**Background**

Makers of control gear, heating controls and lighting wire their boards on site. When a board fails, the fitter must change it without undoing every wire. We need an eight-pole pluggable screw terminal block: wires are screwed into it, and it presses onto a pin strip soldered to the board. About 300,000 will be made a year. It is a cheap catalogue part, so cost matters greatly.

**Goals**

- Each pole takes 0.14 to 4 mm² solid or up to 2.5 mm² stranded wire, stripped 5 mm, and passes the 2.7 mm gauge B3 of IEC 60947-1.
- Fine strands are neither cut nor twisted. A pole can be rewired with any size after any other.
- Tightening takes 0.4 N·m with a 0.5 × 3 mm flat blade. A 4 mm² wire then holds against 60 N.
- Loosened screws cannot fall out.
- The whole block pushes on with at most 45 N and holds with at least 8 N.
- A 2 mm test plug reaches every pole from above while the block is plugged in.
- Pole numbers can be printed where the fitter sees them.

**Constraints**

- Pin strip: round 1.3 mm pins at 5 mm pitch, 5 to 10 mm above a bar 2.6 mm wide and 2 mm high. Wires leave at 90° to the pins.
- Blocks stand end to end at unbroken pitch, so length is 40 mm. Depth is at most 13 mm, height 15 mm, mass 15 g.
- Each end takes a marker holder slid in from above. Its dovetail tongue is 3 mm wide at the neck, 4 mm at the back, 1 mm thick and 5 mm long.
- 8 A, 250 V, 4 kV impulse between poles (3 mm through air); IP20.
- −40 to +105 °C, self-heating included; insulation to UL 94 V-0.
- The maker is a connector firm with a toolroom, presses, moulding, machining, wire forming, heading, heat treatment, plating, joining and automatic assembly. Suppliers provide resins, metal stock, castings and standard hardware.

The designer's answer:

**What the fitter and the pins ask for**

1. **The clamp sets the strength.** I take M2.5 × 0.45, with a friction of 0.2. The force is 400 N·mm / (1.10 mm × tan 16.7° + 0.2 × 0.5 mm), or about 900 N. This force should circulate in metal, so that the plastic is left with the driver's torque and thrust, the pull on the wires and the push of the pins.

2. **The pitch sets the width.** Of each 5 mm, the metal clamp gets 3.8 mm. The remaining 1.2 mm is for plastic and play.

**Where the pin goes**

3. **The pin stands 5 mm behind the screw.** A socket under the clamp would make the block shallower. But the channel, its roof and the socket would then lift the clamp from 0.65 to about 6.95 mm above the board. The block would be some 21 mm high, against 15 allowed. Side by side, the depth is 2.3 mm of window recess, 4.7 of clamp, 3.7 of socket and 0.7 of back wall and play: 11.4 mm.

**A clamp that stays still**

4. **The screw moves and the clamp body does not.** A rising cage would also fit in height, but its pocket would have to be 2.75 mm taller. It could not be soldered to the socket, whose strip would have to run through it and take the wire's pressure. I choose a fixed brass tube, 3.8 × 6 × 4.7 mm, with the thread in its roof.

5. **The mouth is 2.75 × 2.85 mm.** With a 0.1 mm leaf under the roof it leaves 2.75 mm each way for the 2.7 mm gauge. The side walls are 0.525 mm thick. Their mean tension is 900 / (2 × 0.525 × 4.7) = 182 MPa. The floor is 1.25 mm because it bends between them. The roof is 1.9 mm, or 4.2 pitches.

6. **A folded leaf lies between screw and wire.** A bare turning tip would cut a 0.14 mm² wire. The leaf is 0.1 mm stainless spring strip, pinned by the screw through its upper leg. It bends down with the tip but does not turn. It creases, which lowers the opening after use and is still to be cured.

**Screws that cannot be lost**

7. **Three ribs grip the head.** They leave an opening of 3.45 mm for a 3.6 mm rim. Backed out 1.45 mm past open, the thread runs out while the rim is still between the ribs, so the screw idles. The heads then still lie 1.45 mm below the top. A hard stop would need an undercut or another piece.

8. **The screw is hardened to class 10.9.** Torsion in the 1.95 mm core gives 16 × 400 / (π × 1.95³) = 275 MPa shear, equivalent to about 476 MPa. Class 4.8 would yield.

**Gripping a round pin**

9. **One bronze strip makes the whole socket.** Free-cutting brass is a poor spring, so the socket is 0.3 mm phosphor bronze, soldered to the clamp's roof. It turns down as a front jaw, passes round the pin as a slotted loop and rises as a sprung rear jaw. The free gap is 0.9 mm, so a 1.3 mm pin opens it by 0.4 mm. I estimate 4 N on each side. Eight poles then hold with 8 × 2 × 4 × 0.17 = 11 N, about a hundred times the block's weight, so I leave out a latch.

10. **Current has 0.6 mm² or more.** The front jaw is 2.2 × 0.3 = 0.66 mm². The loop's two straps together have (3.6 − 1.6) × 0.3 = 0.6 mm² and form a second path.

**One housing, filled from the front**

11. **The housing is a single moulding in PA6 V0.** Two halves would add a piece and a seam. One piece works because every contact set passes through its window, 4.18 mm wide at the ends and 4.4 mm elsewhere. A step stops the clamp at the rear, and the screw head in its well stops it coming forward.

12. **The seat follows the clamp's sides, floor and corners.** Play is 0.02 to 0.06 mm a side. The seat's rounded corners leave more plastic where the walls meet floor and ceiling, which stiffens them. At an end pole, 400 N·mm over the 4.7 mm clamp puts about 85 N on a wall only about 0.5 mm thick. Unbroken pitch leaves no room for a thicker one, so its strength stays open.

13. **Dividers stand in front of the metal.** They are 0.6 mm thick at the windows and, with the clamps open, reach 1.7 mm beyond the leaf's fold, which lengthens the air path between poles.

14. **The top serves test, marking and tools.** Rear holes of 3.2 mm admit the test plug and long pins. A ledge behind each rear jaw limits how far a plug can push it. The upper front slopes back as a printing face. Each end has a dovetail 1.05 mm deep and 5.1 mm long, whose floor keeps the marker holder from sinking; the end test hole has a flat that keeps 0.6 mm of wall beside it.

**Making 300,000 blocks and 2.4 million of each metal piece**

- **Housing:** injection moulded, parted at the ledge 7.9 mm up. Top cores form the wells and test holes, the lower half the channel, and one front slide all eight pockets. Pockets therefore narrow rearwards with 0.5° draft, and ribs run to the wells' feet.
- **Clamp body:** sawn from drawn brass bar, drilled and broached, tapped, tumbled and nickel plated. One section runs the whole length.
- **Leaf (wire protector):** progressive die, then tumbled.
- **Socket spring:** progressive die; a multi-slide closes the loop; then tin plated. Inside bend radii are 0.6 mm, twice the thickness.
- **Screw:** headed from wire, slotted, thread rolled, hardened and zinc plated. The neck stays at wire size, 2.2 mm.
- **Bought in:** resin, bar, strip and wire only.

**Filling the block**

1. Resistance solder each socket's tongue to a clamp's roof, hole over thread.
2. Slide a protector on from the front, its longer leaf entering the mouth first.
3. Push the eight sets into the windows, socket first, up to the step.
4. Press the screws into their ribs and drive them through protector and tongue into the thread, watching torque and depth.
5. Leave the mouths open; gauge them, check pin grip and insulation, and pack.

**Check against the brief**

The model that follows still lacks the deeper windows, thinner leaf and stiffer end seats asked for below. All three hold up its release, the windows because a finger could reach live metal.

- **Length, depth, height:** met; 40 × 11.4 × 14.8 mm, with screws idling too. The deeper windows make it at most 13 mm deep.
- **Mass:** met; about 11 g of the 15 g allowed (clamps 4.1, housing 3.4, screws 2.2, springs 0.9).
- **Wire range and gauge:** met when new and as drawn, 2.75 × 2.75 mm. The gauge has only 0.05 mm to spare, so the tolerances of broach, plating and leaf must be worked out to fit within it. The leaf closes fully on the floor, 0.2 mm before the head would seat.
- **Strip length:** met; the clamp is 4.7 mm long. Deeper windows must still let a 4 mm² wire's insulation in, or its bare end may stop short of the screw's axis; to be tried at the end poles, where they are narrowest.
- **Strands uncut:** to be tested.
- **Rewiring with any size:** missed in part. I estimate that the creased leaf leaves about 1.8 mm after the thinnest wire, and a thick wire must lift it the rest of the way. A thinner strip springs back further and must be tried until a 4 mm² wire's 2.26 mm stays open; it may tear sooner.
- **0.4 N·m:** to be tested. I expect a very small permanent set in the brass, and more at 0.5 N·m; if it grows with each tightening, the clamp needs a stronger brass. An end wall may bulge about 0.2 mm if a fine wire takes none of the torque. Blocks end to end have no room for that, so the end seats must be stiffened.
- **Blade:** met; the slot is 0.6 mm wide and the ribs leave 3.45 mm.
- **60 N wire pull:** floor friction alone gives 0.2 × 900 = 180 N. The head's hold in the well is to be tested.
- **Captive screws:** the rim stays between the ribs at run-out; the grip is to be tested.
- **Push-on and holding force:** to be tested; estimates are 35 N and 11 N. The bronze works close to its elastic limit. Heat will slacken it, and losing little more than a quarter of its grip would bring 11 N under the 8 N asked. The loss at 105 °C must be worked out; if too great, it calls for another alloy or a latch. Pins of 1.0 mm would open the gap by only 0.1 mm and must not be used.
- **Pin strip and wire direction:** met; the channel is about 3.1 mm wide and 2.2 mm deep, and the pins stand at 90° to the wires. The shortest end 7 mm above the board, past the jaws' grip at just over 6 mm.
- **Test plug, marker holders, printing face:** met; even the end holes are about 2.3 mm across at their flats, and the dovetails are at least 3.1 mm wide at the neck and 4.1 mm at the back. The plug rests on the pin's tip, only 2.8 mm down over 10 mm pins, and must be held there.
- **4 kV:** to be tested. Over the top, neighbouring heads are about 2 × 2.9 + 1.15 = 6.95 mm apart with clamps open, and 2 × 1.45 + 1.15 = 4.05 mm with both screws backed out until they idle. This is why the top is 14.8 mm high: at 13 mm, idling heads would be only about 1.6 mm apart. With clamps shut, I estimate 3.1 mm between the folds, too near the 3 mm needed to rely on; the deeper windows must lengthen it.
- **8 A, 250 V, temperature range:** to be tested.
- **V-0:** to be tested; the resin grade is V-0, but such ratings hold only down to a stated thickness, and some walls here are under 0.3 mm. They must be thickened unless the grade is rated that thin.
- **IP20:** missed, as a jointed finger may touch a protector's fold. The windows must reach further in front of it, within the 1.6 mm of depth still free; how far has to be worked out with clamps shut. The rest is to be tested. Idling heads lie 1.45 mm down in their narrow wells; under a 13 mm top they would stand 0.35 mm proud, where a finger touches them.
- **Cost:** not costed; to be worked out before release.

The front rim of each well is 0.53 mm thick before rounding. With the top's front edge 0.25 mm further back, only 0.28 mm would be left.

design.py (build123d, millimetres) builds the pieces and their assembly, and ends with product, the parts list, where each made piece names the folder of its shop programs. Its other words: bodies: what moves as one, the first standing still; joins: how the copies of a body hold; joints: a tree, each at 0 in the pose drawn; flexible: thin and springy; springs: their two ends; order: each copy with the way it comes from, and how far; show: about six seconds of the product at work; yearly: how many are made in a year; spec: the ratings, loads, sizes and flows of such a product.

FILE: design.py
"""Eight-pole pluggable screw terminal block for a 5 mm pin strip: 8 A, 250 V, 0.14 to 4 mm2 solid or 2.5 mm2 stranded."""
from math import cos, radians, sin, tan

from build123d import *


# Poles: x runs along the row, the back of the housing is y = 0
poles = 8
pitch = 5
length = poles * pitch
pole_xs = [(i - (poles - 1) / 2) * pitch for i in range(poles)]
screw_y = -7.25
pin_y = -2.25

# Housing, outside
draft = 0.5
lean = tan(radians(draft))
height = 14.8  # keeps the heads 1.45 below the top when the screws idle
depth = 11.4
ledge_z = 7.9  # the mould parts here
top_front_y = -9.7
front_y = -10.7  # foot of the marking face, and the set-back lower front
step_z = 4.0
step_rise = 0.6
toe_run, toe_rise, toe_r = 1.2, 0.35, 3
edge_r, top_r, foot_r, rim_r = 0.25, 0.2, 0.15, 0.1
channel_w, channel_h = 3.1, 2.2  # takes a 5 mm pin strip whose bar is up to 2.6 wide
channel_r, channel_flare = 0.6, 0.1
skirt_t, skirt_z = 0.6, 0.3
dovetail_y, dovetail_deep, dovetail_l = -3.2, 1.05, 5.1  # for a marker holder's 5 mm tongue
dovetail_mouth, dovetail_floor = 3.1, 4.1
dovetail_lead, dovetail_flare = 0.8, 0.25

# Clamp body
body_w, body_h, body_r = 3.8, 6, 0.4  # drawn bar
body_l = 4.7
body_y, body_z = -9.1, 0.65  # front face and underside
mouth_w, mouth_h, mouth_r = 2.75, 2.85, 0.2  # with the leaf in it, passes the 2.7 mm gauge B3 of IEC 60947-1 for 4 mm2
body_floor = 1.25  # bears the screw's 900 N
mouth_z, roof_z, stop_y = body_z + body_floor, body_z + body_h, body_y + body_l

# Socket spring: a tongue on the body's roof, a stiff front jaw, a slotted loop under the pin and a sprung rear jaw
socket_t, socket_r = 0.3, 0.6
tongue_w, jaw_w, loop_w = 3.3, 2.2, 3.6  # the front jaw is also the wire stop
jaw_gap = 0.9  # for a 5 mm pin strip with 1.3 mm round pins, 5 to 10 high over the bar: 4 N on each side
jaw_front = 0.6  # from the pin's axis to the front jaw
front_lean, rear_lean, rear_rise = 34, 22, 0.3  # the rear jaw sinks level with the front one as it opens
loop_z = 2.9  # underside of the loop
pass_w, pass_over, bridge_l = 1.6, 0.3, 0.8  # the pin's slot, its run up the rear jaw, and the metal beyond it
eye_taper = 0.7  # from the front jaw's width to the loop's
lip_l, lip_flare = 0.3, 15
tongue_z, jaw_r = roof_z + socket_t, socket_r + socket_t / 2
tongue_l = pin_y - jaw_front - socket_r - socket_t - body_y
front_l, rear_l = ((roof_z - loop_z + rise - 2 * jaw_r * (1 + sin(radians(a)))) / cos(radians(a))
                   for a, rise in ((front_lean, 0), (rear_lean, rear_rise)))
front_run, rear_run = (run * sin(radians(a)) + jaw_r * (1 - 2 * cos(radians(a))) for a, run in ((front_lean, front_l), (rear_lean, rear_l)))
loop_l = front_run + jaw_gap + socket_t + rear_run  # the loop's flat
eye_l = front_run + jaw_front + socket_t / 2  # its part in front of the pin's axis

# Wire protector: thin spring strip, so that the leaf rises again with the screw
guard_t, bend_r = 0.1, 0.5
guard_w, leaf_w = 3.4, 2.5
fold_y, shoulder_z = -9.7, 5.5  # the fold swings forward as the screw shuts, and stays deep between the dividers
leg_y, leaf_y = -5.45, -4.25  # ends of the upper leg and of the leaf, which stays under the screw's tip when shut
screw_hole_d = 2.6  # in the upper leg and in the socket's tongue
leaf_z = mouth_z + mouth_h - guard_t  # underside of the leaf; open, it lies against the roof

# Screw
thread_d, thread_pitch = 2.5, 0.45  # M2.5
head_top_d, head_r = 3.3, 0.2
head_d, rim_h = 3.6, 0.6
head_h, shank_l = 1.9, 5.25
neck_d, neck_l = 2.2, 0.6  # left as the wire under the head
tip_d, tip_l, point_l = 1.9, 0.3, 0.6  # a plain tip, and its length up to the full thread
slot_w, slot_deep = 0.6, 0.7  # for a 0.5 x 3 mm blade
seat_z = leaf_z + guard_t + shank_l  # underside of the head, with the mouth open
stroke = leaf_z - mouth_z
run_out = body_h - body_floor - mouth_h - (tip_l + point_l) / 2  # so far back the thread lets go, with the rim still in the ribs

# Housing, holes and pockets
well_d = 3.85
rib_count = 3
rib_w, rib_opening = 0.65, 3.45  # the head's rim is drawn a little into them
rib_top, rib_ramp = 12.5, 0.2  # the ribs run on to the well's foot
rib_angles = [30, 10, 15, 80, 95, 65, 30, 75]  # each well's core pin stands at its own angle
probe_d = 3.2  # open down to the jaws, for long pins and a 2 mm test plug
probe_flat_x = 18.3
pin_hole_d = 1.45  # for round header pins of up to 1.3 mm
funnel_d, funnel_h = 2.2, 0.3
seat_play = 0.08  # round the metal, at the windows; the draft takes most of it
divider_t, end_t = 0.6, (pitch - body_w) / 2 - seat_play
floor_z, ceiling_z = body_z - seat_play, 7.2
guide_h, guide_ramp = 1.0, 0.8
low_guide_y, top_guide_y = -9.9, -10.7  # where the guides begin
cheek_y = -8.9
hold_ramp, hold_play = 0.5, 0.05  # behind the protector the ceiling comes down to the tongue, and takes the pin's push
chamber_z, chamber_y = 2.7, -0.6  # floor and back of the socket's chamber
backstop_y, backstop_z = -0.9, 5.8  # keeps a test plug from overstraining the rear jaw


def make_pockets():
    """The room for the eight contact sets, open to the front."""
    with BuildPart() as pockets:
        for x in pole_xs:
            left = max(x - (pitch - divider_t) / 2, end_t - length / 2)
            right = min(x + (pitch - divider_t) / 2, length / 2 - end_t)
            with BuildSketch(Plane.XZ.offset(depth)):
                with Locations((left, floor_z)):
                    Rectangle(right - left, ceiling_z - floor_z, align=Align.MIN)
            extrude(amount=-(depth + cheek_y), taper=draft)
        # guides on both sides of each divider lead the bodies in
        half = end_t + (depth + cheek_y) * lean
        for start, z in ((low_guide_y, floor_z), (top_guide_y, ceiling_z - guide_h)):
            with BuildSketch(Plane.XY.offset(z)):
                with GridLocations(pitch, 0, poles - 1, 1):
                    side = [(divider_t / 2, start), *[(half + (y - cheek_y) * lean, y) for y in (start + guide_ramp, cheek_y)]]
                    Polygon(*side, *[(-u, v) for u, v in side[::-1]], align=None)
            extrude(amount=guide_h, mode=Mode.SUBTRACT)
        # the seats follow the bodies' corners, so that each wall is braced at floor and ceiling
        with BuildSketch(Plane.XZ.offset(depth)):
            with Locations([(x, floor_z) for x in pole_xs]):
                RectangleRounded(body_w + 2 * seat_play, body_h + 2 * seat_play, body_r + seat_play, align=(Align.CENTER, Align.MIN))
            with Locations([(x, ceiling_z) for x in pole_xs]):
                Rectangle(guard_w + 2 * seat_play, guide_h, align=(Align.CENTER, Align.MAX))
        extrude(amount=-(depth + chamber_y), taper=draft)
        # a step stops the body, a ledge backs the rear jaw, and the ceiling drops onto the socket's tongue
        with BuildSketch(Plane.YZ):
            with Locations((stop_y, chamber_z)):
                Rectangle(depth, chamber_z, align=(Align.MIN, Align.MAX))
            with Locations((backstop_y, backstop_z)):
                Rectangle(depth, height, align=Align.MIN)
            hold_z = tongue_z + hold_play
            Polygon((leg_y, ceiling_z), (leg_y + hold_ramp, hold_z), (0, hold_z + (leg_y + hold_ramp) * lean), (0, ceiling_z), align=None)
        extrude(amount=length / 2, both=True, mode=Mode.SUBTRACT)
    return pockets.part


def make_housing():
    half = length / 2
    top_in = (height - ledge_z) * lean
    with BuildPart() as housing:
        # the upper storey with its sloping marking face
        for z, inset, front in ((ledge_z, 0, front_y), (height, top_in, top_front_y)):
            with BuildSketch(Plane.XY.offset(z)), Locations((0, -inset)):
                RectangleRounded(length - 2 * inset, -front - inset, edge_r, align=(Align.CENTER, Align.MAX))
        loft(ruled=True)
        fillet(housing.edges().group_by(Axis.Z)[-1], top_r)

        # the lower storey: ledge, stepped front and rounded toe
        with BuildPart():
            with BuildSketch(Plane.XY.offset(ledge_z)):
                RectangleRounded(length, depth, edge_r, align=(Align.CENTER, Align.MAX))
            extrude(amount=-ledge_z, taper=draft)
            with BuildSketch(Plane.YZ) as side_view:
                Polygon((front_y + toe_run, 0), (0, 0), (0, ledge_z), (-depth, ledge_z), (-depth, step_z),
                        (front_y, step_z - step_rise), (front_y, toe_rise), align=None)
                fillet(side_view.vertices().group_by(Axis.Y)[-1].sort_by(Axis.X)[0], edge_r)
                fillet(side_view.vertices().group_by(Axis.Y)[0].sort_by(Axis.X)[0], toe_r)
            extrude(amount=half, both=True, mode=Mode.INTERSECT)

        # channel for the pin strip, behind it the skirt
        wall_y = -skirt_t - channel_w
        with BuildSketch(Plane.YZ):
            Polygon((wall_y - channel_flare, 0), (0, 0), (0, skirt_z), (-skirt_t, skirt_z),
                    (-skirt_t - channel_h * lean, channel_h), (wall_y, channel_h), align=None)
        extrude(amount=half, both=True, mode=Mode.SUBTRACT)
        fillet(housing.edges().filter_by(Axis.X).group_by(Axis.Z)[0].sort_by(Axis.Y)[-1], channel_r)
        ends = housing.edges().filter_by(lambda e: abs(e.center().X) > half - rim_r)
        fillet(ends.filter_by(lambda e: e.center().Z < step_z and e.center().Y < wall_y), foot_r)

        # a dovetail recess in each end, with a lead-in
        for way in (-1, 1):
            for z, flare in ((height - dovetail_l, 0), (height - dovetail_lead, 0), (height, dovetail_flare)):
                grow = (z - ledge_z) * lean
                with BuildSketch(Plane.XY.offset(z)):
                    side = [(way * half, dovetail_mouth / 2 + grow + flare),
                            (way * (half - dovetail_deep - grow), dovetail_floor / 2 + 2 * grow)]
                    with Locations((0, dovetail_y)):
                        Polygon(*side, *[(u, -v) for u, v in side[::-1]], align=None)
            loft(ruled=True, mode=Mode.SUBTRACT)

        # screw wells
        with BuildSketch(Plane.XY.offset(height)):
            with Locations([(x, screw_y) for x in pole_xs]):
                Circle(well_d / 2)
        extrude(amount=-(height - tongue_z), taper=draft, mode=Mode.SUBTRACT)

        # probe holes over the sockets; the end ones have a flat beside the dovetail
        with BuildSketch(Plane.XY.offset(height)):
            with Locations([(x, pin_y) for x in pole_xs]):
                Circle(probe_d / 2)
            Rectangle(2 * probe_flat_x, 2 * depth, mode=Mode.INTERSECT)
        extrude(amount=-(height - tongue_z), taper=draft, mode=Mode.SUBTRACT)
        fillet([e for rim in housing.faces().sort_by(Axis.Z)[-1].inner_wires() for e in rim.edges()], rim_r)

        # pin holes, with funnels from the channel
        with Locations([(x, pin_y, channel_h) for x in pole_xs]):
            Cylinder(pin_hole_d / 2, chamber_z - channel_h, align=(Align.CENTER, Align.CENTER, Align.MIN), mode=Mode.SUBTRACT)
            Cone(funnel_d / 2, pin_hole_d / 2, funnel_h, align=(Align.CENTER, Align.CENTER, Align.MIN), mode=Mode.SUBTRACT)

        # ribs all down each well grip the head's rim and keep the screw captive
        with BuildPart(mode=Mode.PRIVATE) as rib:
            inner, outer = rib_opening / 2, well_d / 2
            with BuildSketch(Plane.XZ):
                Polygon((outer, tongue_z), (outer, rib_top), (inner, rib_top - rib_ramp), (inner, tongue_z), align=None)
            extrude(amount=rib_w / 2, both=True)
        for x, angle in zip(pole_xs, rib_angles):
            with Locations((x, screw_y)), PolarLocations(0, rib_count, angle):
                add(rib.part)

        add(make_pockets(), mode=Mode.SUBTRACT)
    return housing.part


def make_clamp_body():
    """Origin: on the screw's axis, at the underside."""
    with BuildPart() as body:
        with BuildSketch(Plane.XZ.offset(screw_y - body_y)):
            RectangleRounded(body_w, body_h, body_r, align=(Align.CENTER, Align.MIN))
            with Locations((0, body_floor)):
                RectangleRounded(mouth_w, mouth_h, mouth_r, align=(Align.CENTER, Align.MIN), mode=Mode.SUBTRACT)
        extrude(amount=-body_l)
        with Locations((0, 0, body_h)):
            Hole(thread_d / 2, body_h - body_floor - mouth_h / 2)
    return body.part


def make_wire_protector():
    """Origin: on the screw's axis, where the upper leg lies on the socket's tongue."""
    fold, top, low = fold_y - screw_y + guard_t / 2, guard_t / 2, leaf_z - tongue_z + guard_t / 2
    with BuildPart() as protector:
        with BuildSketch(Plane.YZ):
            with BuildLine():
                FilletPolyline((leg_y - screw_y, top), (fold, top), (fold, low), (leaf_y - screw_y, low), radius=bend_r + guard_t / 2)
            trace(line_width=guard_t)
        extrude(amount=guard_w / 2, both=True)
        # below the shoulders the leaf is narrow enough for the mouth
        with Locations((0, 0, shoulder_z - tongue_z)), GridLocations(leaf_w + guard_w, 0, 2, 1):
            Box(guard_w, depth, mouth_h, align=(Align.CENTER, Align.CENTER, Align.MAX), mode=Mode.SUBTRACT)
        with Locations((0, 0, guard_t)):
            Hole(screw_hole_d / 2, guard_t)
    return protector.part


def make_socket_spring():
    """One strip bent to an S; its jaws hold the pin fore and aft. Origin: on the screw's axis, under the tongue."""
    with BuildLine() as strip:
        tongue = PolarLine((body_y - screw_y, socket_t / 2), tongue_l, 0)
        front_crown = JernArc(tongue @ 1, tongue % 1, jaw_r, -(90 + front_lean))
        front_jaw = PolarLine(front_crown @ 1, front_l, direction=front_crown % 1)
        front_foot = JernArc(front_jaw @ 1, front_jaw % 1, jaw_r, 90 + front_lean)
        eye = PolarLine(front_foot @ 1, eye_l, 0)
        straps = PolarLine(eye @ 1, loop_l - eye_l, 0)
        rear_foot = JernArc(straps @ 1, straps % 1, jaw_r, 90 + rear_lean)
        root = PolarLine(rear_foot @ 1, pass_over, direction=rear_foot % 1)
        bridge = PolarLine(root @ 1, bridge_l, direction=root % 1)
        rear_jaw = PolarLine(bridge @ 1, rear_l - pass_over - bridge_l, direction=bridge % 1)
        rear_crown = JernArc(rear_jaw @ 1, rear_jaw % 1, jaw_r, -(rear_lean + lip_flare))
        PolarLine(rear_crown @ 1, lip_l, direction=rear_crown % 1)
    slotted = [straps, rear_foot, root]
    with BuildPart() as socket:
        for path, width, mode in ((strip.edges(), jaw_w, Mode.ADD), ([*slotted, bridge], loop_w, Mode.ADD),
                                  (slotted, pass_w, Mode.SUBTRACT)):
            with BuildSketch(Plane.YZ):
                trace(path, line_width=socket_t)
            extrude(amount=width / 2, both=True, mode=mode)
        # the front jaw widens into an eye round the pin
        with BuildSketch(Plane.XY.offset(loop_z - roof_z)), Locations((0, pin_y - screw_y)):
            side = [(jaw_w / 2, -eye_l), (loop_w / 2, eye_taper - eye_l), (loop_w / 2, 0)]
            Polygon(*side, *[(-u, v) for u, v in side[::-1]], align=None)
        extrude(amount=socket_t)
        with Locations((0, pin_y - screw_y, loop_z - roof_z + socket_t)):
            Hole(pass_w / 2, socket_t)
        with Locations((0, body_y - screw_y)):
            Box(tongue_w, body_l, socket_t, align=(Align.CENTER, Align.MIN, Align.MIN))
        with Locations((0, 0, socket_t)):
            Hole(screw_hole_d / 2, socket_t)
    return socket.part


def make_screw():
    """Origin: under the head."""
    with BuildPart() as screw:
        with BuildSketch(Plane.XZ) as outline:
            Polygon((0, -shank_l), (tip_d / 2, -shank_l), (tip_d / 2, tip_l - shank_l), (thread_d / 2, point_l - shank_l),
                    (thread_d / 2, -neck_l), (neck_d / 2, -neck_l), (neck_d / 2, 0), (head_d / 2, 0), (head_d / 2, rim_h),
                    (head_top_d / 2, head_h), (0, head_h), align=None)
            levels = outline.vertices().filter_by(lambda v: v.X > 0).group_by(Axis.Y)
            fillet([*levels[0], *levels[-3], *levels[-1]], head_r)
        revolve(axis=Axis.Z)
        with Locations((0, 0, head_h)):
            Box(head_d, slot_w, 2 * slot_deep, mode=Mode.SUBTRACT)
    return screw.part


if __name__ == "__main__":
    body, protector, socket, screw = make_clamp_body(), make_wire_protector(), make_socket_spring(), make_screw()
    assembly = Compound(children=[
        Location((0, 0, 0)) * make_housing(),  # Housing-1
        *[Location((x, screw_y, body_z)) * body for x in pole_xs],  # Clamp body
        *[Location((x, screw_y, tongue_z)) * protector for x in pole_xs],  # Wire protector
        *[Location((x, screw_y, roof_z)) * socket for x in pole_xs],  # Socket spring
        *[Location((x, screw_y, seat_z)) * screw for x in pole_xs],  # Screw
    ])

row = dict(enumerate(pole_xs, 1))
backed_out, shut = -360 * run_out / thread_pitch, 360 * stroke / thread_pitch
product = {
    "name": "Eight-pole pluggable screw terminal block",
    "yearly": 300000,
    "pieces": {
        "Housing": {"folder": "housing", "material": "PA6 V0", "finish": "#e6e2cc plastic"},
        "Clamp body": {"folder": "clamp_body", "material": "brass C360", "finish": "nickel",
                       "threads": [{"male": False, "d": thread_d, "pitch": thread_pitch, "from": [0, 0, body_h], "to": [0, 0, body_floor + mouth_h]}]},
        "Wire protector": {"folder": "wire_protector", "material": "stainless spring steel 301", "finish": "polished stainless steel", "flexible": True},
        "Socket spring": {"folder": "socket_spring", "material": "phosphor bronze", "finish": "tin", "flexible": True},
        "Screw": {"folder": "screw", "material": "bolt steel 23MnB4", "finish": "zinc steel",
                  "threads": [{"male": True, "d": thread_d, "pitch": thread_pitch, "from": [0, 0, -neck_l], "to": [0, 0, tip_l - shank_l]}]},
    },
    "bodies": {"block": ["Housing-1"], **{f"screw {n}": [f"Screw-{n}"] for n in row}},
    # each tongue is resistance soldered to its roof, in its own tin, and the screw passes through it
    "joins": [[f"Socket spring-{n}", f"Clamp body-{n}", "solder"] for n in row],
    # backed out, a screw meets no stop: its thread runs out, and it idles in the ribs; shut, it presses the leaf on the floor
    "joints": [{"name": f"clamp {n}", "type": "screw", "on": "block", "moves": f"screw {n}", "at": [x, screw_y, seat_z],
                "axis": [0, 0, -1], "pitch": thread_pitch, "range": [backed_out, shut]} for n, x in row.items()],
    "springs": [{"copy": f"Wire protector-{n}", "from": ["block", [x, screw_y, tongue_z]],
                 "to": [f"screw {n}", [x, screw_y, seat_z - shank_l]]} for n, x in row.items()],
    "spec": {"size": [length, depth, height], "volts": 250, "ip": 20,
             "loads": [{"joint": f"clamp {n}", "newton_metres": 0.4} for n in (1, 2, poles)]},
    "order": [
        {"put": ["Housing-1"]},
        *[step for n in row for step in (
            {"group": f"pole {n}", "steps": [{"put": [f"Clamp body-{n}"]},
                                             {"put": [f"Socket spring-{n}"], "from": [0, 0, 1], "travel": 6},
                                             {"put": [f"Wire protector-{n}"], "from": [0, -1, 0], "travel": 6}]},
            {"put": [f"@pole {n}"], "from": [0, -1, 0], "travel": 14})],
        {"put": [f"Screw-{n}" for n in row], "from": [0, 0, 1], "travel": 12},
    ],
    "show": [{"move": {f"clamp {n}": shut for n in row if n % 2}, "seconds": 2},
             {"move": {f"clamp {n}": shut for n in row}, "seconds": 2},
             {"move": {f"clamp {n}": 0 for n in row}, "seconds": 2}],
}
